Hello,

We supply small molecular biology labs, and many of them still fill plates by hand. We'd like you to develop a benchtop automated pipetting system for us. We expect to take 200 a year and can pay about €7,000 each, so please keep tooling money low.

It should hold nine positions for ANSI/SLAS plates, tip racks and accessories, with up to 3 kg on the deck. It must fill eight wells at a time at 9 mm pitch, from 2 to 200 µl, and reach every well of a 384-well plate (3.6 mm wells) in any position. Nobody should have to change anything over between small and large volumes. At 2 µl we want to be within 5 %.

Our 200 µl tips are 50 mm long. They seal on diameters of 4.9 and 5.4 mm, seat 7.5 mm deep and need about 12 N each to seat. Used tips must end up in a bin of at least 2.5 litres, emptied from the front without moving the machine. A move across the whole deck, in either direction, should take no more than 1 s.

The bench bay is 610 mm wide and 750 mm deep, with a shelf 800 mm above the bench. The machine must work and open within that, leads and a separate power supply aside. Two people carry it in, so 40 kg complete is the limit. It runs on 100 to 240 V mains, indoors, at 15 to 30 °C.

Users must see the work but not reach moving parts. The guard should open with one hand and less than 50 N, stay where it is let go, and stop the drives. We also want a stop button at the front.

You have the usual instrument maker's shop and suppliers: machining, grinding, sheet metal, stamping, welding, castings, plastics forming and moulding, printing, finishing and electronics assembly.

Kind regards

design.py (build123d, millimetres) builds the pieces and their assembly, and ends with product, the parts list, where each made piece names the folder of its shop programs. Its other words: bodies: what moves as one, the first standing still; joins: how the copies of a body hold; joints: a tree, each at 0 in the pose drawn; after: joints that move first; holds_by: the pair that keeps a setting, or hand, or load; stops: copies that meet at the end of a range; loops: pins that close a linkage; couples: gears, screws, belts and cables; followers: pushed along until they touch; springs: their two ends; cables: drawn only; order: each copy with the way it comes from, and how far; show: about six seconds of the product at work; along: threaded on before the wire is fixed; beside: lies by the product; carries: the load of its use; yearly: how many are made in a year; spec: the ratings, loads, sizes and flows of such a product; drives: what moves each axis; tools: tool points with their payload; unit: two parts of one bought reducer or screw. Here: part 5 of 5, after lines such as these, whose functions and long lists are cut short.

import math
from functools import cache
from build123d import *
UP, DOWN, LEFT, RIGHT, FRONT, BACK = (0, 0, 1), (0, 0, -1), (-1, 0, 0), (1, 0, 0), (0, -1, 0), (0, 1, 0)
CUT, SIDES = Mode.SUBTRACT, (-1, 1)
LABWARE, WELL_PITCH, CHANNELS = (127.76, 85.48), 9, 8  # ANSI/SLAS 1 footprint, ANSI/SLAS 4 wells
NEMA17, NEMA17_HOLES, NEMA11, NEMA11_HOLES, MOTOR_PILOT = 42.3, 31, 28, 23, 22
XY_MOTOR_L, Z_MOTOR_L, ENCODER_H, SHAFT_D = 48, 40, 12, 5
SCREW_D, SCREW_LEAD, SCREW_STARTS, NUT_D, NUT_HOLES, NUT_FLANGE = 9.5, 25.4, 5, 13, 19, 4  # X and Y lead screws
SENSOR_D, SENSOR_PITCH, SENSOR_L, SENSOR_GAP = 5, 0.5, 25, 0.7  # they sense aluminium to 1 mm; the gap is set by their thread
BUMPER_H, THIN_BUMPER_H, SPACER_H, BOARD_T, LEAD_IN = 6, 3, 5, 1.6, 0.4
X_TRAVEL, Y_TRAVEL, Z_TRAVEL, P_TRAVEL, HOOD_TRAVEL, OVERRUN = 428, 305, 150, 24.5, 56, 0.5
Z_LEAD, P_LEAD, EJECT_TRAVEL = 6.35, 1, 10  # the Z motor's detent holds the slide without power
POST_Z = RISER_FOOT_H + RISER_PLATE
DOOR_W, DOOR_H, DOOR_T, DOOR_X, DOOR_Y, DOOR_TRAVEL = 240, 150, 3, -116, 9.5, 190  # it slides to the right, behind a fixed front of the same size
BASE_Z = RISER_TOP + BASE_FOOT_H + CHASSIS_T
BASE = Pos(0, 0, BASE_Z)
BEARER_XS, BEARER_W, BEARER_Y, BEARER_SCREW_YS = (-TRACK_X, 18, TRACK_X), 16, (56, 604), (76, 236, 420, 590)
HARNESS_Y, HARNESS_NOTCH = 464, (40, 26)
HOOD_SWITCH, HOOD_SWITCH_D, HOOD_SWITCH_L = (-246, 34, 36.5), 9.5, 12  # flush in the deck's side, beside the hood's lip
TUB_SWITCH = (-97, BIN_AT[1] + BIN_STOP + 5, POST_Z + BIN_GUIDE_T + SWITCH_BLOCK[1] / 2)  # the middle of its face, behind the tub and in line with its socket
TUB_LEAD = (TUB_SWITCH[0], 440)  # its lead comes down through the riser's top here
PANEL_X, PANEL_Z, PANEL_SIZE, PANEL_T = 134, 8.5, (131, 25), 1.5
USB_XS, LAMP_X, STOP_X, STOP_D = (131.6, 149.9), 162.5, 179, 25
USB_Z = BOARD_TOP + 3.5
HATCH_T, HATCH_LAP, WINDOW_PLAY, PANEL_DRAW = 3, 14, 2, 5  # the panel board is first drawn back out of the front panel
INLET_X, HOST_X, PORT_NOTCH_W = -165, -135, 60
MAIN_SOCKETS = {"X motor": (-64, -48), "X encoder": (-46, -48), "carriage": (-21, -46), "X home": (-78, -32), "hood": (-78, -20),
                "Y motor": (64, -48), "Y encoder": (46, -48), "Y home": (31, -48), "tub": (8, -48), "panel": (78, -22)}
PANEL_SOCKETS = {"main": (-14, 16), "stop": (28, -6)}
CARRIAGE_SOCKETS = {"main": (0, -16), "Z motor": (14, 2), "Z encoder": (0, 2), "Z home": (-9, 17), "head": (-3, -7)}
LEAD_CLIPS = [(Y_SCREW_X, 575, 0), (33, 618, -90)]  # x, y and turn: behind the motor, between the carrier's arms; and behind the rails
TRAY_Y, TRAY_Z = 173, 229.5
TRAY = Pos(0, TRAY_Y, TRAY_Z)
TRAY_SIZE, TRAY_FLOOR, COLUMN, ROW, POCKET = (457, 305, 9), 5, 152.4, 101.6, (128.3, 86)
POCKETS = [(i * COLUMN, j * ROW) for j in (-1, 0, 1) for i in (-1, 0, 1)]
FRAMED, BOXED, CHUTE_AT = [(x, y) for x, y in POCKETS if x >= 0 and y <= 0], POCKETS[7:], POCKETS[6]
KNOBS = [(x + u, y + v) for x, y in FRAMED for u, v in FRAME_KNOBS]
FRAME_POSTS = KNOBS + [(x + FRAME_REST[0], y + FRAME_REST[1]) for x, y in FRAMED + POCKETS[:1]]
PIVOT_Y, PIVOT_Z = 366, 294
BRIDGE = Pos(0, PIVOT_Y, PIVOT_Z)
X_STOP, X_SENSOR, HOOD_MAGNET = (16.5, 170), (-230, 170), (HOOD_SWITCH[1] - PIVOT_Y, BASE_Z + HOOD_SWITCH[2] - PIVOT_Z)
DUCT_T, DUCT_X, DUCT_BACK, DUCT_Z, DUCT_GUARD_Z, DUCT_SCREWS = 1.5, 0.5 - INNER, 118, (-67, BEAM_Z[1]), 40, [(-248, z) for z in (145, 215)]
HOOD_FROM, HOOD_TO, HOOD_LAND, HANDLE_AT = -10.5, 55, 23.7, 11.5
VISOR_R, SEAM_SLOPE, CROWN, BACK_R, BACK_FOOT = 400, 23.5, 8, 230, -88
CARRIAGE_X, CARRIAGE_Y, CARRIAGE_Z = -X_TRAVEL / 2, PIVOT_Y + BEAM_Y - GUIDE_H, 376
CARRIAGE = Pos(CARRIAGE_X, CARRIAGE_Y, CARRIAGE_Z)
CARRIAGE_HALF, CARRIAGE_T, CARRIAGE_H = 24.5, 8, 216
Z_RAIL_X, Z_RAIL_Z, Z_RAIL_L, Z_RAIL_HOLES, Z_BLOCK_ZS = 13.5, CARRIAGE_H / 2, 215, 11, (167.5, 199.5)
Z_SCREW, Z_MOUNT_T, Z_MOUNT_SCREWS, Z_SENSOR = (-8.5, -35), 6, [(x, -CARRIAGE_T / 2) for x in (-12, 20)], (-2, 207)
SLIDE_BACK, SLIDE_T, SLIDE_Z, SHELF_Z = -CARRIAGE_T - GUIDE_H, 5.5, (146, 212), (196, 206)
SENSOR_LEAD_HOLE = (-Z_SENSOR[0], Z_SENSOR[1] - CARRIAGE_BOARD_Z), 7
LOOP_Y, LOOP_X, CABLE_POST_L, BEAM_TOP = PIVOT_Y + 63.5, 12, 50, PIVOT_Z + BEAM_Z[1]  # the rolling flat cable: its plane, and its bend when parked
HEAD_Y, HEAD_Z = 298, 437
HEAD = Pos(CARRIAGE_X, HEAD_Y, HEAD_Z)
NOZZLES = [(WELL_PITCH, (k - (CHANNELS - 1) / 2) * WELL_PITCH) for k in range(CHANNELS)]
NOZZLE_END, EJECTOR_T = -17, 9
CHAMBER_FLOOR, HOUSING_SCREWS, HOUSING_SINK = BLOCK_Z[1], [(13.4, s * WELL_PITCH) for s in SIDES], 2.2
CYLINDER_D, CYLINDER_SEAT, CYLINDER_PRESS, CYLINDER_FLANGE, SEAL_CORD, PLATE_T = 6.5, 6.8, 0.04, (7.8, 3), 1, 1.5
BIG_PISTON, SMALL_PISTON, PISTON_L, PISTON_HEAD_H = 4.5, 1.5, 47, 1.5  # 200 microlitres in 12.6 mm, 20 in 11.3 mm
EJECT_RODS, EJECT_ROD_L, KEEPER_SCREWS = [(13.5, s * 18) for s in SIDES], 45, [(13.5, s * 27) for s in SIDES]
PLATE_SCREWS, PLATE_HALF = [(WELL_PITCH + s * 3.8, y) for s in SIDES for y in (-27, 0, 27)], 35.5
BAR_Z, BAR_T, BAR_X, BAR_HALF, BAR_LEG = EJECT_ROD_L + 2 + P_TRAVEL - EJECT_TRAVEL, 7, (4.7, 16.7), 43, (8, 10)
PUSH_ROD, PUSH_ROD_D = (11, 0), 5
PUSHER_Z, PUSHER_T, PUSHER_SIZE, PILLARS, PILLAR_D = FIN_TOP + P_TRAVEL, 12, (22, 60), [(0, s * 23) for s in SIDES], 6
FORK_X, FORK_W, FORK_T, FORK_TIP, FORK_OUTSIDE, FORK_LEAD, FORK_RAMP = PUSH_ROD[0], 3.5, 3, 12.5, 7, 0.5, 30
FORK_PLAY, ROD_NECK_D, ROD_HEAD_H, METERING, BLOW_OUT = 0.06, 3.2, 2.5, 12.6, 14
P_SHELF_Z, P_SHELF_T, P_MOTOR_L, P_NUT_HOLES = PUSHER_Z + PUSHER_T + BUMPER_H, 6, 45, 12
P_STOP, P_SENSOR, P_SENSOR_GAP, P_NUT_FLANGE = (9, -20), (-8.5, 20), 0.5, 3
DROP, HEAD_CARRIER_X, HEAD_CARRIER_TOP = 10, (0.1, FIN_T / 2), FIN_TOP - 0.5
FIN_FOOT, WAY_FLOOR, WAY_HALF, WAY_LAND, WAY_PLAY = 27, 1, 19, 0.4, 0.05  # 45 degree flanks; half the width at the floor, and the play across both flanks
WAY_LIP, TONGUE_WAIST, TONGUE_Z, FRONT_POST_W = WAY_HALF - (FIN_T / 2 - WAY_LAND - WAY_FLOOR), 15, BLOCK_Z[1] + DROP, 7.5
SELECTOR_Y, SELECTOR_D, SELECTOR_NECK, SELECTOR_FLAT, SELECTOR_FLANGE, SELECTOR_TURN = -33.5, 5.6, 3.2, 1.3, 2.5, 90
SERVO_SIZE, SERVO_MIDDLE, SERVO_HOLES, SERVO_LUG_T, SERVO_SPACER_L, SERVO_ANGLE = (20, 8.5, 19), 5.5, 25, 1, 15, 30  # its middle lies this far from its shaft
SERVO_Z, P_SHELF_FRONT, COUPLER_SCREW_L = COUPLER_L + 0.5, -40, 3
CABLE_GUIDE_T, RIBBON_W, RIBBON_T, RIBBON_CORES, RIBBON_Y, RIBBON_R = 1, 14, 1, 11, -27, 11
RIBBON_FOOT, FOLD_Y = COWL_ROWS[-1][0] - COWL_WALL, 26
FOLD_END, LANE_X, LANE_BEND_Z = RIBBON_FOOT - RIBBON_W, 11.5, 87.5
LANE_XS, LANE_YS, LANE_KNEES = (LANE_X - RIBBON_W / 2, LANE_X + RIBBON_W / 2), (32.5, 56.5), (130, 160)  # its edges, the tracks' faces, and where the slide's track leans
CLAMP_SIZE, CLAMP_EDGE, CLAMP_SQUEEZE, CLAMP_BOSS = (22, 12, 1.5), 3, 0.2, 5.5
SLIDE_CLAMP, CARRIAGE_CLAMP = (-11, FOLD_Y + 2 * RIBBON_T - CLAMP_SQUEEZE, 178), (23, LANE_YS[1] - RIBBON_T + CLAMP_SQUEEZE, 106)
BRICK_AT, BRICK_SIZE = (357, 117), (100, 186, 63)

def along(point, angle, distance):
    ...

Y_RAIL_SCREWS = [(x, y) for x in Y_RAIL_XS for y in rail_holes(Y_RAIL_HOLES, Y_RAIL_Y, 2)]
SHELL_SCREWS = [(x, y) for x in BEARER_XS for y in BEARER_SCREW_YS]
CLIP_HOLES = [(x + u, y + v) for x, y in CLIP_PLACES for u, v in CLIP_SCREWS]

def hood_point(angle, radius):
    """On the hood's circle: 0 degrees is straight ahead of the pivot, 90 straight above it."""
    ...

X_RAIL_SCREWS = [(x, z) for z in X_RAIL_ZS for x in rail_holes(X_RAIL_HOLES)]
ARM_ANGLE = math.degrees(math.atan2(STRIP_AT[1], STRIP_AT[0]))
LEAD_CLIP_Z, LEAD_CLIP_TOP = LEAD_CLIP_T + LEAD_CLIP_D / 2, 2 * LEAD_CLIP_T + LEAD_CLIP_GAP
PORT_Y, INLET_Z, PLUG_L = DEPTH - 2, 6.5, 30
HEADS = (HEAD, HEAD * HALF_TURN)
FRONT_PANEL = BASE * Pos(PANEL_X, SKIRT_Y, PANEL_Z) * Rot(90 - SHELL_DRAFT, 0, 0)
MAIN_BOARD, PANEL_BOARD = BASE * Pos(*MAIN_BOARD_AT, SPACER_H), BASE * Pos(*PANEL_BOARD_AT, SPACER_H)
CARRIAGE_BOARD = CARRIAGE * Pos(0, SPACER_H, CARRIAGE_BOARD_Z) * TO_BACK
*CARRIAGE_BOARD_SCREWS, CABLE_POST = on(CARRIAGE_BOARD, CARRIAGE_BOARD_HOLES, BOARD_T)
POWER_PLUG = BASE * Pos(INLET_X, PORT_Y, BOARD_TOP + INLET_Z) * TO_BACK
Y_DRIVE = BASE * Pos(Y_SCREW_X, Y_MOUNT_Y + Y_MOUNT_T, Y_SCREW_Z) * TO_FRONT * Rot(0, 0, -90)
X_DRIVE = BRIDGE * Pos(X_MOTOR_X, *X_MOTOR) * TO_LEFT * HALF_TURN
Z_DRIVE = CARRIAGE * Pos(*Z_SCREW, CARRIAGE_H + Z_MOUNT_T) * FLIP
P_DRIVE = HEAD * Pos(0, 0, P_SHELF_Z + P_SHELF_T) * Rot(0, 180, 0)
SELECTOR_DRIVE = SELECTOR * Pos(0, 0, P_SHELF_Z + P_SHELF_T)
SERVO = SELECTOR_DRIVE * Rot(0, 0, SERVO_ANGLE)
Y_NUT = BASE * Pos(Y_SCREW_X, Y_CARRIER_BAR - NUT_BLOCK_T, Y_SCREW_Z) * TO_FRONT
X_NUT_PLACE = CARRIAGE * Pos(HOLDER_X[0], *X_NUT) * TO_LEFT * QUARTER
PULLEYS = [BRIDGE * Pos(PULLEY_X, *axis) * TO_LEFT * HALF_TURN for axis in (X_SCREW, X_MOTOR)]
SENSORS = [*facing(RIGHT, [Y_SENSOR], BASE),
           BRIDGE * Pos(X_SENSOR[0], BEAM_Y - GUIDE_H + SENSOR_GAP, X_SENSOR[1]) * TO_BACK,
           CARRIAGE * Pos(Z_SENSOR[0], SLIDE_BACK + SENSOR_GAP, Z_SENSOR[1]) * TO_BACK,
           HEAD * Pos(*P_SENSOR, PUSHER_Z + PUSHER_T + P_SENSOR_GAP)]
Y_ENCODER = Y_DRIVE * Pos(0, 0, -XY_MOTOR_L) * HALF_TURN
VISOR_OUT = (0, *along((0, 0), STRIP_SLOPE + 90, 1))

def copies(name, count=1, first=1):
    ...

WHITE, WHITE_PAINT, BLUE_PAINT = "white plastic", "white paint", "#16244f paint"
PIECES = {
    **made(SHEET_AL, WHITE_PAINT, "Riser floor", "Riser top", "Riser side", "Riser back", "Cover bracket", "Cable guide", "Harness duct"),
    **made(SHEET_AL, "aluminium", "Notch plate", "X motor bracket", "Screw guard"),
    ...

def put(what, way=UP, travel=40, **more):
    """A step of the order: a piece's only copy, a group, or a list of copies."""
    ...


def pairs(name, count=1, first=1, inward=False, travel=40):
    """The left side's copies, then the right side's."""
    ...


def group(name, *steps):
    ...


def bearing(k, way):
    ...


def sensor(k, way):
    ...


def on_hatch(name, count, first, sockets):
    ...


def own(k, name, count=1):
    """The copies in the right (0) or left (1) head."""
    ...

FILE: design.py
def head_group(k, size):
    """Built on the bare block; each piston goes in alone, in sight through the housing's open side."""
    return group(f"head {size}", put(own(k, "Cylinder block")), put(copies(f"Cylinder {size}", CHANNELS), UP, 60), put(copies(f"Seal {size}", CHANNELS)), put(f"Seal plate {size}"),
                 put(own(k, "Seal plate screw", len(PLATE_SCREWS))), put(own(k, "Guide rod", 2)), put(own(k, "Head housing"), DOWN, 100), put(own(k, "Housing screw", 2), DOWN),
                 put(own(k, "Ejector"), DOWN), put(own(k, "Ejector spring", 2), UP, 60), put(own(k, "Ejector rod", 2), UP, 90),
                 put(f"Piston bar {size}"), put(copies(f"Piston {size}", CHANNELS), UP, 60), put(own(k, "Piston keeper")), put(own(k, "Keeper screw", 2)), put(own(k, "Push rod")),
                 put(own(k, "Head cap"), UP, 90), put(own(k, "Head cap screw", 2)))


def fit_head(k, size):
    """Up from below, and sideways onto the pins and into the pusher's fork."""
    return put(f"@head {size}", path=[(3.6 * (1 - 2 * k), 0, 0), (0, 0, -40), (0, -120, 0)]), put(own(k, "Head thumb screw", 2), (1 - 2 * k, 0, 0), 20)


HANDLE_OUT = (0, *hood_point(HOOD_FROM, 1))
HANDLE_IN, SEAM_IN = tuple(-v for v in HANDLE_OUT), (0, *along((0, 0), SEAM_SLOPE - 90, 1))
# Set screws, posts, pillars' screws and those of rails, blocks and nuts go in with thread locker; push rods and glides with a grade for plastics.
# Acrylic is annealed before it is cemented. Seals and pistons, the carriers' tongues and rungs, and the coupler's face get a film of PFPE grease.
ORDER = [
    # Base and Y drive
    put("Chassis"), put(copies("Y rail", 2)), put(copies("Y rail screw", len(Y_RAIL_SCREWS))), put(copies("Y block", 2, 3), FRONT, 240), put(copies("Y block", 2), FRONT, 70),
    group("Y carrier", put("Y carrier"), put(copies("Blade", 2)), put(copies("Blade screw", 8), DOWN), put("Y nut block"), put(copies("Nut block screw", 2))),
    put("@Y carrier"), put(copies("Y block washer", 16), UP, 50), put(copies("Y block screw", 16), UP, 50),
    group("Y motor", put("Y motor mount"), put(["Y motor-1", "Y encoder-1", "Y screw-1"], BACK, 430), put(copies("Y motor screw", 4), FRONT), put(["Bumper-2"], FRONT)),
    put("@Y motor", BACK, 450), put("Y nut", FRONT, 100), put(copies("Nut screw", 2), FRONT, 30),
    group("Y steady", put("Y steady"), bearing(1, BACK), put(["Bumper-1"], BACK)), put("@Y steady", FRONT, 80), put(copies("Y drive dowel", 4), DOWN), put(copies("Y drive screw", 4), UP, 60),

    group("Y sensor", put("Sensor bracket"), *sensor(1, RIGHT), put(["Sensor nut-5"], LEFT)), put("@Y sensor"), put(copies("Sensor bracket screw", 2)),
    put(copies("Lead clip", 2)), put(copies("Lead clip washer", 2)), put(copies("Lead clip screw", 2)),
    # Shell and panel board
    put("Notch plate"), put(copies("Notch plate screw", 2)),
    *(step for k in range(4) for step in (group(f"cover bracket {k + 1}", put([f"Cover bracket-{k + 1}"]), put([f"Clinch nut-{k + 5}"], RIGHT if k < 2 else LEFT, 20)), put(f"@cover bracket {k + 1}"))),
    put(copies("Cover bracket screw", 8)),
    *(step for k, pin in enumerate(("Bridge dowel-5", "Bridge pin-1"))
      for step in (group(f"pedestal {k + 1}", put([f"Pedestal-{k + 1}"]), put(copies("Bridge dowel", 2, 1 + 2 * k), DOWN), put([pin])), put(f"@pedestal {k + 1}"))),
    group("shell", put("Base shell"), put([*copies("Bearer", 3), "Waste duct-1"], DOWN, 60), *pairs("Deck guard"), put("Hood switch", LEFT), put(copies("Hood bumper", 2))),
    put("@shell", UP, 80), put(copies("Shell screw", len(SHELL_SCREWS)), DOWN), put("Front panel", FRONT), put("Stop key", FRONT), put("Rear panel", BACK),
    on_hatch("Panel", 4, 7, [*copies("USB socket", 2), "Lamp-1"]), put("@Panel board", path=[(0, PANEL_DRAW, 0), (0, 0, -40)]), put(copies("Hatch screw", 4, 5), DOWN),
    group("lid", put("Deck lid"), put(copies("Deck rib", 2), DOWN, 60)), put("@lid", UP, 60), put(copies("Lid screw", 2)),
    group("tray carrier", put("Tray carrier"), put(copies("Tray standoff", 2), DOWN), put(copies("Glide", 2), DOWN), put(["Tray dowel-1", "Diamond pin-1"])),
    put("@tray carrier"), put(copies("Carrier screw", 8)),
    # Carriage and slide
    group("slide", put("Head fin"), put("Z slide", BACK), put(copies("Fin screw", 3), BACK), put("Z nut"), put(copies("Z nut screw", 4))),
    group("left carrier", put("Left carrier"), put(own(1, "Head pin", 2), RIGHT)),
    group("carriers", put("Right carrier"), put(own(0, "Head pin", 2), LEFT), put("Selector", LEFT), put("@left carrier", LEFT)),
    group("Z motor", put("Z motor mount"), put(["Z motor-1", "Z encoder-1", "Z screw-1"], UP, 190), put(copies("Z motor screw", 4), DOWN), put(["Z bumper-2"], DOWN),
          put("Carriage track", DOWN), put(copies("Carriage track screw", 2), UP, 70)),
    group("ribbon", put("Slide track"), put("Head ribbon", BACK, 70), put("Ribbon clamp", BACK), put(copies("Ribbon clamp screw", 2), BACK)),
    group("pusher", put("Pusher"), put(copies("Pusher bush", 2)), put("Plunger nut"), put(copies("Plunger nut screw", 2))),
    group("plunger motor", put("Plunger shelf"), put(["Plunger motor-1", "Plunger screw-1"], UP, 60), put(copies("Plunger motor screw", 4), DOWN), put(["Bumper-3", "Selector bush-1"], DOWN), *sensor(4, UP)),
    head_group(0, 200), head_group(1, 20),
    group("X motor", put("X motor bracket"), put(["X motor-1", "X encoder-1", "X motor shaft-1"], RIGHT), put(copies("X motor screw", 4), LEFT)),
    group("left upright", put("Left upright"), bearing(2, RIGHT), put(["X bumper-1"], RIGHT), put(["Hood buffer-1", "Washer pin-1"], LEFT), put(["Hood buffer screw-1"], LEFT)),
    group("right upright", put("Right upright"), bearing(3, LEFT), put(["X bumper-2"], LEFT), put(["Hood buffer-2", "Washer pin-2"], RIGHT), put(["Hood buffer screw-2"], RIGHT)),
    group("bridge", put("Beam"), *pairs("Beam dowel", 2), put(copies("X rail", 2), FRONT), put(copies("X rail screw", len(X_RAIL_SCREWS)), FRONT), put(copies("X block", 2), LEFT, 70), *sensor(2, FRONT),
          put("@X motor", DOWN, 60), put(copies("X bracket screw", 2), DOWN, 15),
          put("Carriage plate", FRONT), put(copies("X block screw", 8), FRONT), put("X nut holder", DOWN), put(copies("Holder screw", 2), FRONT),
          put("Z foot", FRONT), put(copies("Z foot screw", 2), FRONT), put(["Z bumper-1"]),
          put("Z rail", FRONT), put(copies("Z rail screw", Z_RAIL_HOLES), FRONT), put(["Z block-1"], UP, 80), put(["Z block-2"]), *sensor(3, BACK),
          put(copies("Board spacer", 4), BACK), put("Carriage board", BACK), put([*copies("Carriage board screw", 3), "Cable post-1"], BACK), put("Cable clamp"),
          put("@slide", FRONT, 60), put(copies("Z block screw", 8), FRONT), put("@Z motor", UP, 190), put(copies("Z mount screw", 2)),
          put(copies("Pillar", 2), UP, 60), put("@pusher", UP, 60), put("@plunger motor", UP, 70), put(copies("Pillar screw", 2), UP, 110),
          put("@carriers", DOWN, 140), put("Coupler"), put("Coupler screw", FRONT), put(copies("Servo spacer", 2)), put(["Servo-1", "Servo output-1"]), put(copies("Servo screw", 2)),
          put("@ribbon", RIGHT, 60), put("Slide track screw", UP, 90), put(["Ribbon clamp-2"], RIGHT), put(copies("Ribbon clamp screw", 2, 3), FRONT),
          put("Head cowl", FRONT, 90), *pairs("Cowl screw"), put("Cable guide"), put(copies("Cable guide screw", 2)), *fit_head(0, 200), *fit_head(1, 20),
          put("X screw", RIGHT, 480), put("X nut", LEFT, 60), put(copies("Nut screw", 2, 3), LEFT), put(copies("Pulley", 2), LEFT), put(copies("Set screw", 2), DOWN, 15),
          put("Belt", in_place="wound"),  # it is endless: slipped over both pulleys, and tightened by the bracket's slots
          put("Collar", RIGHT), *pairs("Screw spacer"), put("@left upright", LEFT), put("@right upright", RIGHT), *pairs("Beam screw", 4), put("Collar screw", DOWN, 15),
          put("Screw guard", FRONT, 170), *pairs("Guard screw", inward=True), put("Harness duct", BACK), put(copies("Duct screw", 2), BACK)),
    put("@bridge"), put(copies("Bridge bolt", 4), DOWN, 80),
    # All leads hang out of the chassis' window, and are plugged into the main board before it goes in
    on_hatch("Main", 6, 1, ["Power inlet-1", "Host socket-1"]), put("@Main board", DOWN), put(copies("Hatch screw", 4), DOWN),
    # Tray and labware
    group("tray", put("Tray"), put(copies("Labware spring", len(POCKETS))), put(copies("Labware spring screw", len(CLIP_HOLES))), put(copies("Frame post", len(FRAME_POSTS))),
          put(copies("Tray grip", 2)), *pairs("Tray grip screw", 2)),
    put("@tray", path=[(0, 0, 10), (0, -340, 0)]), put(copies("Tray thumb screw", 2)), put([*copies("Sample plate", 4), *copies("Tip box", 2), "Tip chute-1"], UP, 30),
    put(copies("Hold-down frame", 4)), put(copies("Frame knob", len(KNOBS))),
    # Hood and cover
    group("hood", put("Hood front"), *pairs("Hood cheek"), *pairs("Pivot bush", inward=True), put("Hood magnet", RIGHT), put(copies("Handle rose", 2), HANDLE_OUT), put("Handle", HANDLE_OUT),
          put(copies("Handle washer", 2), HANDLE_IN), put(copies("Handle screw", 2), HANDLE_IN)),
    # Grease holds the disc springs in their seats. The pivot screws have a locking patch; each is drawn up until its spring plate stands 0.5 off the upright, and again after wear
    *pairs("Disc spring"), *pairs("Disc spring", first=3), *pairs("Spring plate"), put("@hood", FRONT, 420), *pairs("Thrust washer"), *pairs("Pivot pin"),
    *pairs("Pivot washer", inward=True, travel=15), *pairs("Pivot screw", inward=True, travel=15),
    group("cover", put("Cover skin"), *pairs("Cover side"), put("Seam strap", SEAM_IN), *pairs("Side window"), put("Visor", tuple(-v for v in SEAM_IN)),
          put(copies("Visor pad", 2), tuple(-v for v in VISOR_OUT)), put("Cross strip", (0, *along((0, 0), ARM_ANGLE, 1)), 420)),
    put("@cover", UP, 540), *pairs("Arm screw"), *pairs("Cover screw", 2),
    # Riser and supply
    group("door", put("Riser door"), put(copies("Door runner", 2), BACK)),
    group("tub", put("Waste bin"), put("Tub magnet", BACK)),
    group("riser", put("Riser floor"), put(copies("Clinch nut", 4)), put(copies("Riser foot", 4), DOWN), put(copies("Riser foot screw", 4), DOWN),
          put("Bin guide"), put(copies("Bin guide screw", 4)), put("Switch block"), put("Tub switch", BACK), put(copies("Riser post", 4)), put(copies("Riser floor screw", 4), DOWN),
          put("Riser back", BACK), *pairs("Riser side"), put(copies("Riser wall screw", 6), FRONT), put(copies("Riser wall screw", 6, 7), BACK), put("@door"), put("Riser front"), put("@tub", UP, 160),
          put("Riser top"), put(copies("Riser top screw", 4)), put(copies("Base foot", 4))),
    put("@riser", DOWN), put(copies("Base foot screw", 4), DOWN, 190), put("Power plug", BACK), put("Power brick")]


def join(names, to, how):
    return [[name, to, how] for name in names]


def each_to(names, others, how):
    return [[name, other, how] for name, other in zip(names, others)]


def xyz(place, *offset):
    return tuple(round(v, 3) for v in (place * Pos(*offset or (0, 0, 0))).position)


def hinge(name, on_body, place, axis, **more):
    return {"name": name, "type": "hinge", "on": on_body, "moves": name, "at": xyz(place), "axis": axis, **more}


def slide(name, on_body, moves, place, axis, low, high):
    return {"name": name, "type": "slide", "on": on_body, "moves": moves, "at": xyz(place), "axis": axis, "range": [low, high]}


def lead(d, finish, body, *route):
    """A cable along straight runs, bent at 3.2 diameters or at a corner's fourth number; a name among the points changes the body."""
    corners = []
    for item in route:
        if isinstance(item, str):
            body = item
        else:
            x, y, z, radius = (*item, 3.2 * d)[:4]
            corners.append((body, Vector(x, y, z), radius))
    ways = [(b[1] - a[1]).normalized() for a, b in zip(corners, corners[1:])]
    through = [(*corners[0][:2], ways[0])]
    for (body, corner, radius), before, after in zip(corners[1:], ways, ways[1:]):
        setback = radius * math.tan(math.radians(before.get_angle(after)) / 2)
        through += [(body, corner - before * setback, before), (body, corner + after * setback, after)]
    through.append((*corners[-1][:2], ways[-1]))
    return {"d": d, "finish": finish, "through": [[body, *([round(v, 3) for v in vector] for vector in vectors)] for body, *vectors in through]}


def from_socket(board_place, socket, rise):
    return xyz(board_place, *socket, BOARD_T), xyz(board_place, *socket, BOARD_T + rise)


def from_main(socket):
    return from_socket(MAIN_BOARD, MAIN_SOCKETS[socket], 24)


def to_plug(drive, reach, z, run=16):
    """Straight into the plug of a motor or encoder."""
    return xyz(drive, 0, -reach - run, z), xyz(drive, 0, -reach, z)


def up_the_bridge(socket, y, z, x=DUCT_X - DUCT_T - 2, low=19):
    """From the main board under the left bearer, and up the duct."""
    start, top = from_main(socket)
    return start, top, (top[0], y, BASE_Z + low), (x, y, BASE_Z + low), (x, y, z)


def to_x_drive(socket, y, z, x, plug):
    """Out of the duct's lower notch, and behind the X motor round to its plug."""
    return *up_the_bridge(socket, y, z), (x, y, z), (x, plug[0][1], z), *plug


def through_the_clips(socket, aside, rise, end):
    """From the main board down onto the chassis, and through the clip behind the rails; aside and rise give its place in the clip."""
    (start, top), (x, y, _), z = from_main(socket), LEAD_CLIPS[1], BASE_Z + LEAD_CLIP_Z + rise
    return start, top, (top[0], y + aside, top[2]), (x - 41, y + aside, top[2]), (x - 19, y + aside, z), (end, y + aside, z)


def to_y_drive(socket, aside, plug):
    """On through the clip between the carrier's arms, and forward into an angled plug."""
    x, y, _ = LEAD_CLIPS[0]
    return *through_the_clips(socket, aside, 0, x + aside), xyz(BASE, x + aside, y - 13, LEAD_CLIP_Z), (plug[0], y - 34, plug[2]), plug


def ribbon_core(x):
    """Down the slide's track, round the loop, and up the carriage's track through its clamp."""
    near, far = LANE_YS[0] + RIBBON_T / 2, LANE_YS[1] - RIBBON_T / 2
    fold, r = FOLD_Y + RIBBON_T / 2, (far - near) / 2
    return lead(RIBBON_T, WHITE, "slide", xyz(HEAD, x, fold, FOLD_END), xyz(HEAD, x, fold, LANE_KNEES[1]), xyz(HEAD, x, near, LANE_KNEES[0]),
                *((*xyz(HEAD, x, y, LANE_BEND_Z - r), r - 0.1) for y in (near, far)), "carriage", xyz(HEAD, x, far, CLAMP_TOP))


def over(pocket):
    """Brings the right head's nozzles over the middle of a pocket."""
    return {"x": pocket[0] - CARRIAGE_X - WELL_PITCH, "y": HEAD_Y - TRAY_Y - pocket[1]}


def stroke(depth, lowered=None):
    """The plunger with one head down, or none, and that head's pistons at this depth."""
    return {"plunger": depth + DROP * bool(lowered), **{f"drop {size}": DROP * (size == lowered) for size, _, _ in HEAD_BODIES}}


MOTOR_PLUG, ENCODER_PLUG, GREY = NEMA17 / 2 + 4, 20, "light grey plastic"
X_MOTOR_LEAD, X_ENCODER_LEAD = to_plug(X_DRIVE, MOTOR_PLUG, 4.5 - XY_MOTOR_L, 38), to_plug(X_DRIVE, ENCODER_PLUG, -XY_MOTOR_L - 6, 52)
Y_MOTOR_PLUG, Y_ENCODER_PLUG = xyz(Y_DRIVE, 0, 2 - MOTOR_PLUG, 1 - XY_MOTOR_L), xyz(Y_ENCODER, 0, 3 - ENCODER_PLUG, -ENCODER_H)
Z_MOTOR_LEAD, Z_ENCODER_LEAD = to_plug(Z_DRIVE, MOTOR_PLUG, 4.5 - Z_MOTOR_L, 30), to_plug(Z_DRIVE, ENCODER_PLUG, -Z_MOTOR_L - 6, 42)
HOOD_LEAD_X, (_, HOOD_PLUG) = BEARER_XS[0] + BEARER_W / 2 + 5, from_main("hood")
HOOD_LEAD = (*from_main("hood"), (HOOD_LEAD_X, *HOOD_PLUG[1:]), xyz(BASE, HOOD_LEAD_X, *HOOD_SWITCH[1:]), xyz(BASE, HOOD_SWITCH[0] + HOOD_SWITCH_L, *HOOD_SWITCH[1:]))
HOOD_CORES = [(1, 0, 0), (1, 0, 1), (0, 0, 1), (0, 0, 1), (0, 0, 2)]  # how far each of its two cores lies from that line
Y_SENSOR_LEAD = xyz(SENSORS[0], 0, 0, SENSOR_L + 14), xyz(SENSORS[0], 0, 0, SENSOR_L)
CLAMP_TOP, SLEEVE_D, ROUND_POST = CARRIAGE_CLAMP[2] + CLAMP_SIZE[1] / 2, 4, 4.8
HEAD_PLUG = from_socket(CARRIAGE_BOARD, CARRIAGE_SOCKETS["head"], 16)[::-1]
SLEEVE_WAY = [xyz(HEAD, *p) for p in (*((LANE_X, LANE_YS[1] - SLEEVE_D / 2, CLAMP_TOP + z) for z in (0, 8)), (19.5, 39, 142), (19.5, 39, 174), (17, HEAD_PLUG[0][1] - HEAD_Y, 174))]
LOOP_ZS, LOOP_END = (BEAM_TOP + 2.3, xyz(CABLE_POST)[2] + ROUND_POST), xyz(CABLE_POST)[0] - ROUND_POST
LOOP_PLUG = from_socket(CARRIAGE_BOARD, CARRIAGE_SOCKETS["main"], LOOP_Y - xyz(CABLE_POST)[1])[::-1]
NOZZLE_TIP = xyz(HEAD, WELL_PITCH, 0, NOZZLE_END)
HEAD_BODIES = [(size, HEADS[k], k) for k, size in enumerate((200, 20))]
HEAD_CARRIERS, FREES, BOTH_UP = ("Right carrier-1", "Left carrier-1"), (SELECTOR_TURN, -SELECTOR_TURN), {"drop 200": 0, "drop 20": 0}
SERVO_PLUG = xyz(SERVO, SERVO_MIDDLE + 6, 0, SERVO_Z + SERVO_SIZE[2])

product = {
    "name": "Pipetting robot",
    "yearly": 200,
    "pieces": PIECES,
    "bodies": {
        "frame": ["Chassis-1"],
        "door": ["Riser door-1", *copies("Door runner", 2)],
        "hood": ["Hood front-1", *copies("Hood cheek", 2), *copies("Pivot bush", 2), "Hood magnet-1", *copies("Handle rose", 2), "Handle-1", *copies("Handle washer", 2), *copies("Handle screw", 2)],
        "tray": [*copies("Y block", 4), "Y carrier-1", *copies("Y block washer", 16), *copies("Y block screw", 16), *copies("Blade", 2), *copies("Blade screw", 8), "Y nut block-1",
                 *copies("Nut block screw", 2), "Y nut-1", *copies("Nut screw", 2), "Tray carrier-1", *copies("Glide", 2), "Tray dowel-1", "Diamond pin-1", *copies("Tray standoff", 2),
                 *copies("Carrier screw", 8), "Tray-1",
                 *copies("Labware spring", len(POCKETS)), *copies("Labware spring screw", len(CLIP_HOLES)), *copies("Tray grip", 2), *copies("Tray grip screw", 4), *copies("Tray thumb screw", 2),
                 *copies("Frame post", len(FRAME_POSTS)), *copies("Sample plate", 4), *copies("Hold-down frame", 4), *copies("Frame knob", len(KNOBS)), *copies("Tip box", 2), "Tip chute-1"],
        "y screw": ["Y screw-1", "Bearing inner ring-1"],
        "x screw": ["X screw-1", "Pulley-1", "Set screw-1", *copies("Screw spacer", 2), "Collar-1", "Collar screw-1", *copies("Bearing inner ring", 2, 2)],
        "x rotor": ["X motor shaft-1", "Pulley-2", "Set screw-2"],
        "carriage": [*copies("X block", 2), "Carriage plate-1", *copies("X block screw", 8), "X nut holder-1", "X nut-1", *copies("Nut screw", 2, 3), *copies("Holder screw", 2), "Z foot-1", *copies("Z foot screw", 2),
                     "Carriage board-1", *copies("Board spacer", 4), *copies("Carriage board screw", 3), "Cable post-1", "Z rail-1", *copies("Z rail screw", Z_RAIL_HOLES), "Z motor mount-1", *copies("Z mount screw", 2),
                     "Z motor-1", "Z encoder-1", *copies("Z motor screw", 4), *copies("Z bumper", 2), "Home sensor-3", "Sensor nut-3",
                     "Carriage track-1", *copies("Carriage track screw", 2), "Ribbon clamp-2", *copies("Ribbon clamp screw", 2, 3)],
        "z screw": ["Z screw-1"],
        "slide": [*copies("Z block", 2), "Z slide-1", *copies("Z block screw", 8), "Z nut-1", *copies("Z nut screw", 4), "Head fin-1", *copies("Fin screw", 3), *copies("Pillar", 2),
                  "Plunger shelf-1", *copies("Pillar screw", 2), "Plunger motor-1", *copies("Plunger motor screw", 4), "Bumper-3", "Home sensor-4", "Sensor nut-4", "Head cowl-1", *copies("Cowl screw", 2),
                  "Slide track-1", "Slide track screw-1", "Ribbon clamp-1", *copies("Ribbon clamp screw", 2),
                  "Head ribbon-1", "Cable guide-1", *copies("Cable guide screw", 2), "Selector bush-1", "Servo-1", *copies("Servo spacer", 2), *copies("Servo screw", 2)],
        "selector": ["Selector-1", "Coupler-1", "Coupler screw-1", "Servo output-1"],
        **{f"head {size}": [HEAD_CARRIERS[k], *(c for name in ("Cylinder block", "Head housing", "Head cap") for c in own(k, name)),
                            *copies(f"Cylinder {size}", CHANNELS), *copies(f"Seal {size}", CHANNELS), f"Seal plate {size}-1", *own(k, "Seal plate screw", len(PLATE_SCREWS)),
                            *(c for name in ("Head pin", "Housing screw", "Guide rod", "Head cap screw", "Head thumb screw") for c in own(k, name, 2))] for size, _, k in HEAD_BODIES},
        "plunger screw": ["Plunger screw-1"],
        "plunger": ["Pusher-1", *copies("Pusher bush", 2), "Plunger nut-1", *copies("Plunger nut screw", 2)],
        **{f"pistons {size}": [f"Piston bar {size}-1", *copies(f"Piston {size}", CHANNELS), *own(k, "Keeper screw", 2), *own(k, "Piston keeper"), *own(k, "Push rod")] for size, _, k in HEAD_BODIES},
        **{f"ejector {size}": [*own(k, "Ejector"), *own(k, "Ejector rod", 2), *own(k, "Ejector spring", 2)] for size, _, k in HEAD_BODIES}},
    "joins": [
        *join(copies("Door runner", 2), "Riser door-1", "glue"), ["Riser front-1", "Riser floor-1", "glue"], ["Waste bin-1", "Riser floor-1", "rests"],
        ["Tub magnet-1", "Waste bin-1", "glue"],
        ["Switch block-1", "Bin guide-1", "glue"], ["Tub switch-1", "Switch block-1", "glue"],
        *join(copies("Deck rib", 2), "Deck lid-1", "glue"),
        *join([*copies("Bearer", 3), *copies("Deck guard", 2), "Hood switch-1", "Waste duct-1", "Front panel-1", "Rear panel-1", *copies("Hood bumper", 2)], "Base shell-1", "glue"), ["Stop key-1", "Front panel-1", "glue"],
        *join([*copies("USB socket", 2), "Lamp-1"], "Panel board-1", "solder"), *join(["Power inlet-1", "Host socket-1"], "Main board-1", "solder"),
        ["Power plug-1", "Power inlet-1", "press"],  # plugged in, and held by the socket's contact springs
        *each_to(copies("Clinch nut", 8), ["Riser floor-1"] * 4 + copies("Cover bracket", 4), "press"),
        *each_to(copies("Board standoff", 10), ["Main hatch-1"] * 6 + ["Panel hatch-1"] * 4, "press"),
        *each_to([*copies("Bridge dowel", 5), "Bridge pin-1"], [f"Pedestal-{k}" for k in (1, 1, 2, 2, 1, 2)], "press"),
        *join(copies("Y drive dowel", 4), "Chassis-1", "press"), *join(copies("Beam dowel", 4), "Beam-1", "press"), *each_to(copies("Washer pin", 2), ["Left upright-1", "Right upright-1"], "press"),
        *each_to(copies("Bearing outer ring", 3), ["Y steady-1", "Left upright-1", "Right upright-1"], "press"),
        *each_to(copies("Bumper", 3) + copies("X bumper", 2) + copies("Z bumper", 2), ["Y steady-1", "Y motor mount-1", "Plunger shelf-1", "Left upright-1", "Right upright-1", "Z foot-1", "Z motor mount-1"], "glue"),
        *join(["Tray dowel-1", *copies("Tray standoff", 2)], "Tray carrier-1", "press"), ["Diamond pin-1", "Tray carrier-1", "glue"],
        *join([*copies("Tip box", 2), "Tip chute-1"], "Tray-1", "rests"),
        *(pair for k, carrier in enumerate(HEAD_CARRIERS) for pair in join(own(k, "Head pin", 2), carrier, "press")), ["Selector bush-1", "Plunger shelf-1", "press"],
        *join(copies("Pusher bush", 2), "Pusher-1", "press"), ["Head ribbon-1", "Cable guide-1", "glue"], ["Cable clamp-1", "Beam-1", "glue"],
        *(pair for size, _, k in HEAD_BODIES for pair in join([*copies(f"Cylinder {size}", CHANNELS), *own(k, "Guide rod", 2)], f"Cylinder block-{k + 1}", "press")),
        *join(copies("Hood cheek", 2), "Hood front-1", "glue"), ["Hood magnet-1", "Hood cheek-1", "glue"],
        *join([*copies("Cover side", 2), "Seam strap-1"], "Cover skin-1", "glue"),
        ["Cross strip-1", "Visor-1", "glue"],  # by acrylic foam tape, which lets steel and acrylic grow apart; its thickness is left out
        *join([*copies("Side window", 2), "Seam strap-1", *copies("Visor pad", 2)], "Visor-1", "glue"), *each_to(copies("Side window", 2), copies("Cover side", 2), "glue")],
    "joints": [
        slide("y", "frame", "tray", Y_NUT, BACK, -OVERRUN, Y_TRAVEL + OVERRUN), hinge("y screw", "frame", Y_DRIVE, BACK),
        slide("x", "frame", "carriage", X_NUT_PLACE, RIGHT, -OVERRUN, X_TRAVEL + OVERRUN), hinge("x screw", "frame", PULLEYS[0], RIGHT), hinge("x rotor", "frame", PULLEYS[1], RIGHT),
        slide("z", "carriage", "slide", CARRIAGE * Pos(*Z_SCREW, SHELF_Z[1]), DOWN, SLIDE_Z[1] + THIN_BUMPER_H - CARRIAGE_H, Z_TRAVEL), hinge("z screw", "carriage", Z_DRIVE, DOWN),
        {**slide("plunger", "slide", "plunger", HEAD * Pos(0, 0, PUSHER_Z), DOWN, 0, P_TRAVEL), "after": BOTH_UP}, hinge("plunger screw", "slide", P_DRIVE, DOWN),
        hinge("selector", "slide", SELECTOR_DRIVE, UP, range=[-SELECTOR_TURN, SELECTOR_TURN]),
        # Freed by the selector, a head hangs on its push rod, and goes down and up with the plunger. Locked down, it pipettes with the rest of the plunger's travel,
        # while the other head's bare nozzles only move air. It is raised to eject, so the plunger has its whole travel only with both heads up
        *({**slide(f"drop {size}", "slide", f"head {size}", head * Pos(WAY_FLOOR, 0, TONGUE_Z), DOWN, 0, DROP), "holds_by": [HEAD_CARRIERS[k], "Selector-1"],
           "after": {"selector": FREES[k], "plunger": DROP, **{joint: 0 for joint in BOTH_UP if joint != f"drop {size}"}}} for size, head, k in HEAD_BODIES),
        *(slide(f"pistons {size}", f"head {size}", f"pistons {size}", head * Pos(*PUSH_ROD, BAR_Z), DOWN, 0, P_TRAVEL) for size, head, _ in HEAD_BODIES),
        *(slide(f"ejector {size}", f"head {size}", f"ejector {size}", head * Pos(EJECT_RODS[0][0], 0), DOWN, 0, EJECT_TRAVEL) for size, head, _ in HEAD_BODIES),
        # 680 N on four acetal faces, at a radius of 16, give 8.7 N m of friction, and 8.2 after 0.3 of wear a side. The hood's weight asks 5.6 at most: it stays where it is let go, and lifts with 38 N
        hinge("hood", "frame", BRIDGE, LEFT, range=[0, HOOD_TRAVEL], holds_by=["Pivot bush-1", "Spring plate-1"]),
        {**slide("door", "frame", "door", Pos(DOOR_X, DOOR_Y, POST_Z), RIGHT, 0, DOOR_TRAVEL), "holds_by": "hand"}],
    "stops": [{"joint": joint, "at": at, "between": between} for joint, at, *between in (
        ("y", -OVERRUN, "Y carrier-1", "Bumper-1"), ("y", Y_TRAVEL + OVERRUN, "Y nut block-1", "Bumper-2"),
        ("x", -OVERRUN, "Carriage plate-1", "X bumper-1"), ("x", X_TRAVEL + OVERRUN, "Carriage plate-1", "X bumper-2"),
        ("z", SLIDE_Z[1] + THIN_BUMPER_H - CARRIAGE_H, "Z slide-1", "Z bumper-2"), ("z", Z_TRAVEL, "Z slide-1", "Z bumper-1"),
        ("plunger", 0, "Pusher-1", "Bumper-3"), ("plunger", P_TRAVEL, "Pusher-1", "Head fin-1"),
        *((f"drop {size}", at, HEAD_CARRIERS[k], "Selector-1") for size, _, k in HEAD_BODIES for at in (0, DROP)),
        ("pistons 200", 0, "Piston keeper-1", "Head cap-1"), ("pistons 20", 0, "Piston keeper-2", "Head cap-2"),
        ("ejector 200", 0, "Ejector-1", "Head housing-1"), ("ejector 20", 0, "Ejector-2", "Head housing-2"),
        ("hood", 0, "Hood front-1", "Hood bumper-1"), ("hood", HOOD_TRAVEL, "Hood cheek-1", "Hood buffer-1"),
        ("door", 0, "Door runner-1", "Riser floor-1"), ("door", DOOR_TRAVEL, "Door runner-1", "Riser floor-1"))],
    "couples": [
        *({"follows": f"{joint} screw", "drive": joint, "ratio": -360 / pitch, "between": [f"{joint.capitalize()} screw-1", f"{joint.capitalize()} nut-1"], "unit": True}
          for joint, pitch in (("x", SCREW_LEAD), ("y", SCREW_LEAD), ("z", Z_LEAD), ("plunger", P_LEAD))),
        {"follows": "x rotor", "drive": "x screw", "between": ["Pulley-2", "Pulley-1"], "belt": "Belt-1"}],
    # The pusher's forks move the pistons both ways. The greased seals of both heads drag 27 N, and up to 80 N as they break out
    "loops": [{"between": ["plunger", f"pistons {size}"], "at": xyz(head, *PUSH_ROD, PUSHER_Z + FORK_T / 2), "type": "slot", "axis": UP, "along": RIGHT} for size, head, _ in HEAD_BODIES],
    "followers": [{"joint": f"ejector {size}", "between": [f"Ejector rod-{2 * k + 1}", f"Piston bar {size}-1"], "toward": -1} for size, _, k in HEAD_BODIES],
    "springs": [{"copy": f"Ejector spring-{2 * k + i + 1}", "from": [f"head {size}", xyz(head, *point, CHAMBER_FLOOR + PLATE_T)], "to": [f"ejector {size}", xyz(head, *point, EJECT_ROD_L)]}
                for size, head, k in HEAD_BODIES for i, point in enumerate(EJECT_RODS)],
    # X and Y are rated at what their motors give at 1300 rpm, which the X belt also bears; Z and plunger at half the holding torque, at low speed; the selector at a third of its servo's stall torque
    "drives": [
        {"joint": "x", "by": ["X motor-1", "X motor shaft-1"], "rated": 30, "peak": 60, "speed": 550},
        {"joint": "y", "by": ["Y motor-1", "Y screw-1"], "rated": 30, "peak": 60, "speed": 550},
        {"joint": "z", "by": ["Z motor-1", "Z screw-1"], "rated": 130, "peak": 200, "speed": 140},
        {"joint": "plunger", "by": ["Plunger motor-1", "Plunger screw-1"], "rated": 105, "peak": 160, "speed": 20},
        {"joint": "selector", "by": ["Servo-1", "Servo output-1"], "rated": 0.05, "peak": 0.15, "speed": 450}],
    "tools": [{"on": "Tray-1", "at": xyz(TRAY, 0, 0, TRAY_FLOOR), "payload_kg": 3}, {"on": "Cylinder 200-4", "at": NOZZLE_TIP, "payload_kg": 0.05}],

    # 24 V, 6.25 A from the brick, through the inlet and a 4 A fuse on the main board. A branch with its own 0.5 A fuse feeds the home sensors and the stop loop.
    # 24 V for the motors, 4 A, through the power relay and an inrush limiter. Hood switch, tub switch and stop key lie in series with its coil, and with a second relay that holds itself:
    # once any of them has opened, the drives stay off until the controller is told to start and gives a new pulse. The open loop also disables all four drivers, so that a
    # welded contact cannot defeat it; the controller reads hood, tub, key and motor rail apart, and so sees such a contact.
    # Let go, the power relay puts a 6.8 ohm resistor across the motor rail, which takes what X and Y give when they are pushed by hand; a 24 V suppressor diode clamps the rail at all times.
    # The home sensors' outputs are pulled up to 24 V, and reach the controller through a 100k / 15k divider and a filter: no output, and no short to 24 V, puts more than 3.2 V on a pin.
    # The data lines of all three USB sockets pass a TVS array right behind the socket.
    # 5 V, 2 A, from the step-down module: encoders, USB sockets and lamp. 3.3 V, 0.3 A, from the regulator: controller and drivers' logic.
    # X and Y motors, 2 A a phase: a TMC2226 each, by their own 4-core leads. Their encoders and home sensors have a lead each to the controller's inputs.
    # Z motor, 1.7 A, and plunger motor, 0.67 A: a TMC2226 each, by the rolling flat cable to the carriage board, which also brings back the Z encoder and both home sensors.
    # 5 V, 1 A, from a second step-down module on the motor rail, so that the stop cuts it: the selector's servo, 0.5 A. It takes its angle and reports it on one bus wire; both go by the rolling flat cable.
    # The head's ribbon goes on from the carriage board to the plunger motor, its home sensor and the servo. The panel lead carries the stop key, the lamp and the USB sockets. No brakes, no fan.
    "cables": [
        lead(5, "black rubber", "frame", (BRICK_AT[0], BRICK_AT[1] + BRICK_SIZE[1] / 2, 32), (BRICK_AT[0], 230, 32), (290, 300, 3), (285, 720, 3), (INLET_X + 90, 740, 3),
             xyz(POWER_PLUG, 0, 0, PLUG_L + 50), xyz(POWER_PLUG, 0, 0, PLUG_L)),
        lead(4, GREY, "frame", *to_x_drive("X motor", HARNESS_Y + 7.5, X_MOTOR_LEAD[0][2], -205, X_MOTOR_LEAD)),
        lead(3, GREY, "frame", *to_x_drive("X encoder", HARNESS_Y + 3, X_ENCODER_LEAD[0][2] - 14, -190, X_ENCODER_LEAD)),
        lead(2.5, GREY, "frame", *up_the_bridge("X home", HARNESS_Y + 12, PIVOT_Z + X_SENSOR[1]), xyz(SENSORS[1], 0, 0, SENSOR_L + 56), xyz(SENSORS[1], 0, 0, SENSOR_L)),
        *(lead(1, GREY, "frame", *(Vector(p) + Vector(offset) * s for p, offset in zip(HOOD_LEAD, HOOD_CORES))) for s in SIDES),
        # Down through the chassis and the riser's top; it is plugged to the switch's tail from the bay at the back, once the riser is on
        lead(2.5, GREY, "frame", *from_main("tub"), (*TUB_LEAD, from_main("tub")[1][2]), (*TUB_LEAD, TUB_SWITCH[2]), (TUB_SWITCH[0], TUB_SWITCH[1] + HOOD_SWITCH_L, TUB_SWITCH[2])),
        # 25 wide: flat under the other leads in the bearer's notch, behind them in the duct, through the clamp on the beam and tied round the cable post.
        lead(1.5, WHITE, "frame", *up_the_bridge("carriage", HARNESS_Y, BEAM_TOP + 10, -248, 12), (-190, LOOP_Y, LOOP_ZS[0]), *((LOOP_X, LOOP_Y, z, 21) for z in LOOP_ZS),
             "carriage", (LOOP_END, LOOP_Y, LOOP_ZS[1]), (LOOP_END, *LOOP_PLUG[0][1:]), *LOOP_PLUG),
        lead(4, GREY, "frame", *to_y_drive("Y motor", -1.5, Y_MOTOR_PLUG)),
        lead(3, GREY, "frame", *to_y_drive("Y encoder", 2, Y_ENCODER_PLUG)),
        lead(2.5, GREY, "frame", *through_the_clips("Y home", 0.7, -2.2, Y_SENSOR_LEAD[0][0]), (Y_SENSOR_LEAD[0][0], 140, BASE_Z + 2), *Y_SENSOR_LEAD),
        lead(4, GREY, "frame", *from_main("panel"), (4, 490, BASE_Z + 3), (4, 45, BASE_Z + 26), *from_socket(PANEL_BOARD, PANEL_SOCKETS["main"], 22)[::-1]),
        lead(1, WHITE, "frame", xyz(FRONT_PANEL, STOP_X - PANEL_X, USB_Z - PANEL_Z, PANEL_T), xyz(BASE, STOP_X, 7, USB_Z), xyz(BASE, STOP_X + 2, 14, 18),
             *from_socket(PANEL_BOARD, PANEL_SOCKETS["stop"], 11.4)[::-1]),
        lead(4, GREY, "carriage", *from_socket(CARRIAGE_BOARD, CARRIAGE_SOCKETS["Z motor"], 14), *Z_MOTOR_LEAD),
        lead(3, GREY, "carriage", *from_socket(CARRIAGE_BOARD, CARRIAGE_SOCKETS["Z encoder"], 20), *Z_ENCODER_LEAD),
        lead(1.6, GREY, "carriage", *from_socket(CARRIAGE_BOARD, CARRIAGE_SOCKETS["Z home"], 12), xyz(CARRIAGE_BOARD, *SENSOR_LEAD_HOLE[0], BOARD_T + 12), xyz(SENSORS[2], 0, 0, SENSOR_L)),
        *(ribbon_core(LANE_XS[0] + (k + 0.5) * RIBBON_W / RIBBON_CORES) for k in range(RIBBON_CORES)),
        # Past the carriage's clamp its cores are split and sleeved, and go over the Z motor's mount to the board
        lead(SLEEVE_D, WHITE, "carriage", *SLEEVE_WAY, *HEAD_PLUG),
        # Inside the cowl the ribbon is split: four cores go on to the motor's plug, three to the servo's, and three to the plug on the sensor's tail; one is spare
        lead(2, GREY, "slide", xyz(HEAD, 0, RIBBON_Y, RIBBON_FOOT), *to_plug(P_DRIVE, NEMA11 / 2 + 4, 4.5 - P_MOTOR_L, 9)),
        lead(1.6, GREY, "slide", xyz(HEAD, 6, RIBBON_Y, RIBBON_FOOT), xyz(HEAD, 6, RIBBON_Y, RIBBON_FOOT - 9), (*SERVO_PLUG[:2], SERVO_PLUG[2] + 6), SERVO_PLUG),
        lead(1.6, GREY, "slide", xyz(HEAD, -6, RIBBON_Y, RIBBON_FOOT), xyz(HEAD, -6, RIBBON_Y, RIBBON_FOOT - 9), xyz(HEAD, *P_SENSOR, RIBBON_FOOT - 9), xyz(SENSORS[3], 0, 0, SENSOR_L))],
    "order": ORDER,
    "show": [
        {"move": {"selector": FREES[0]}, "seconds": 0.2}, {"move": {**over(BOXED[0]), "z": 30, **stroke(0, 200)}, "seconds": 0.5}, {"move": {"selector": 0, "z": 58}, "seconds": 0.2},
        {"move": {"z": 121}, "seconds": 0.45}, {"move": {"z": 60, **stroke(BLOW_OUT / 2, 200)}, "seconds": 0.45}, {"move": {**over(FRAMED[1]), **stroke(BLOW_OUT, 200)}, "seconds": 0.4},
        {"move": {"z": 94, **stroke(METERING, 200)}, "seconds": 0.25}, {"move": {"z": 129}, "seconds": 0.25}, {"move": stroke(0, 200), "seconds": 0.65}, {"move": {"z": 94}, "seconds": 0.25},
        {"move": over(FRAMED[2]), "seconds": 0.3}, {"move": {"z": 129}, "seconds": 0.25}, {"move": stroke(BLOW_OUT, 200), "seconds": 0.7}, {"move": {"z": 94, "selector": FREES[0]}, "seconds": 0.25},
        {"move": {"z": 40, **stroke(BLOW_OUT)}, "seconds": 0.5}, {"move": {**over(CHUTE_AT), **stroke(0)}, "seconds": 0.7}, {"move": {"selector": 0}, "seconds": 0.2}, {"move": stroke(P_TRAVEL), "seconds": 1.25},
        {"move": {"x": 0, "y": 0, "z": 0, **stroke(0)}, "seconds": 1.25}, {"move": {"selector": FREES[1]}, "seconds": 0.2}, {"move": stroke(0, 20), "seconds": 0.5},
        {"move": {"selector": 0}, "seconds": 0.2}, {"move": {"hood": HOOD_TRAVEL}, "seconds": 0.8}],
    "carries": [{"on": ["Tray-1"], "newtons": 30}],
    "beside": ["Power brick-1"],
    "spec": {"grams": 34500, "volts": 24, "watts": 150,
             # Each channel's air cushion, from the nozzle's mouth to the piston's face
             "flows": [{"of": "air", "bar": 0.1, "in": xyz(head, *NOZZLES[0], NOZZLE_END + 1), "out": xyz(head, *NOZZLES[0], BAR_Z + BAR_T - PISTON_L - 2), "bore": 2} for head in HEADS]},
}
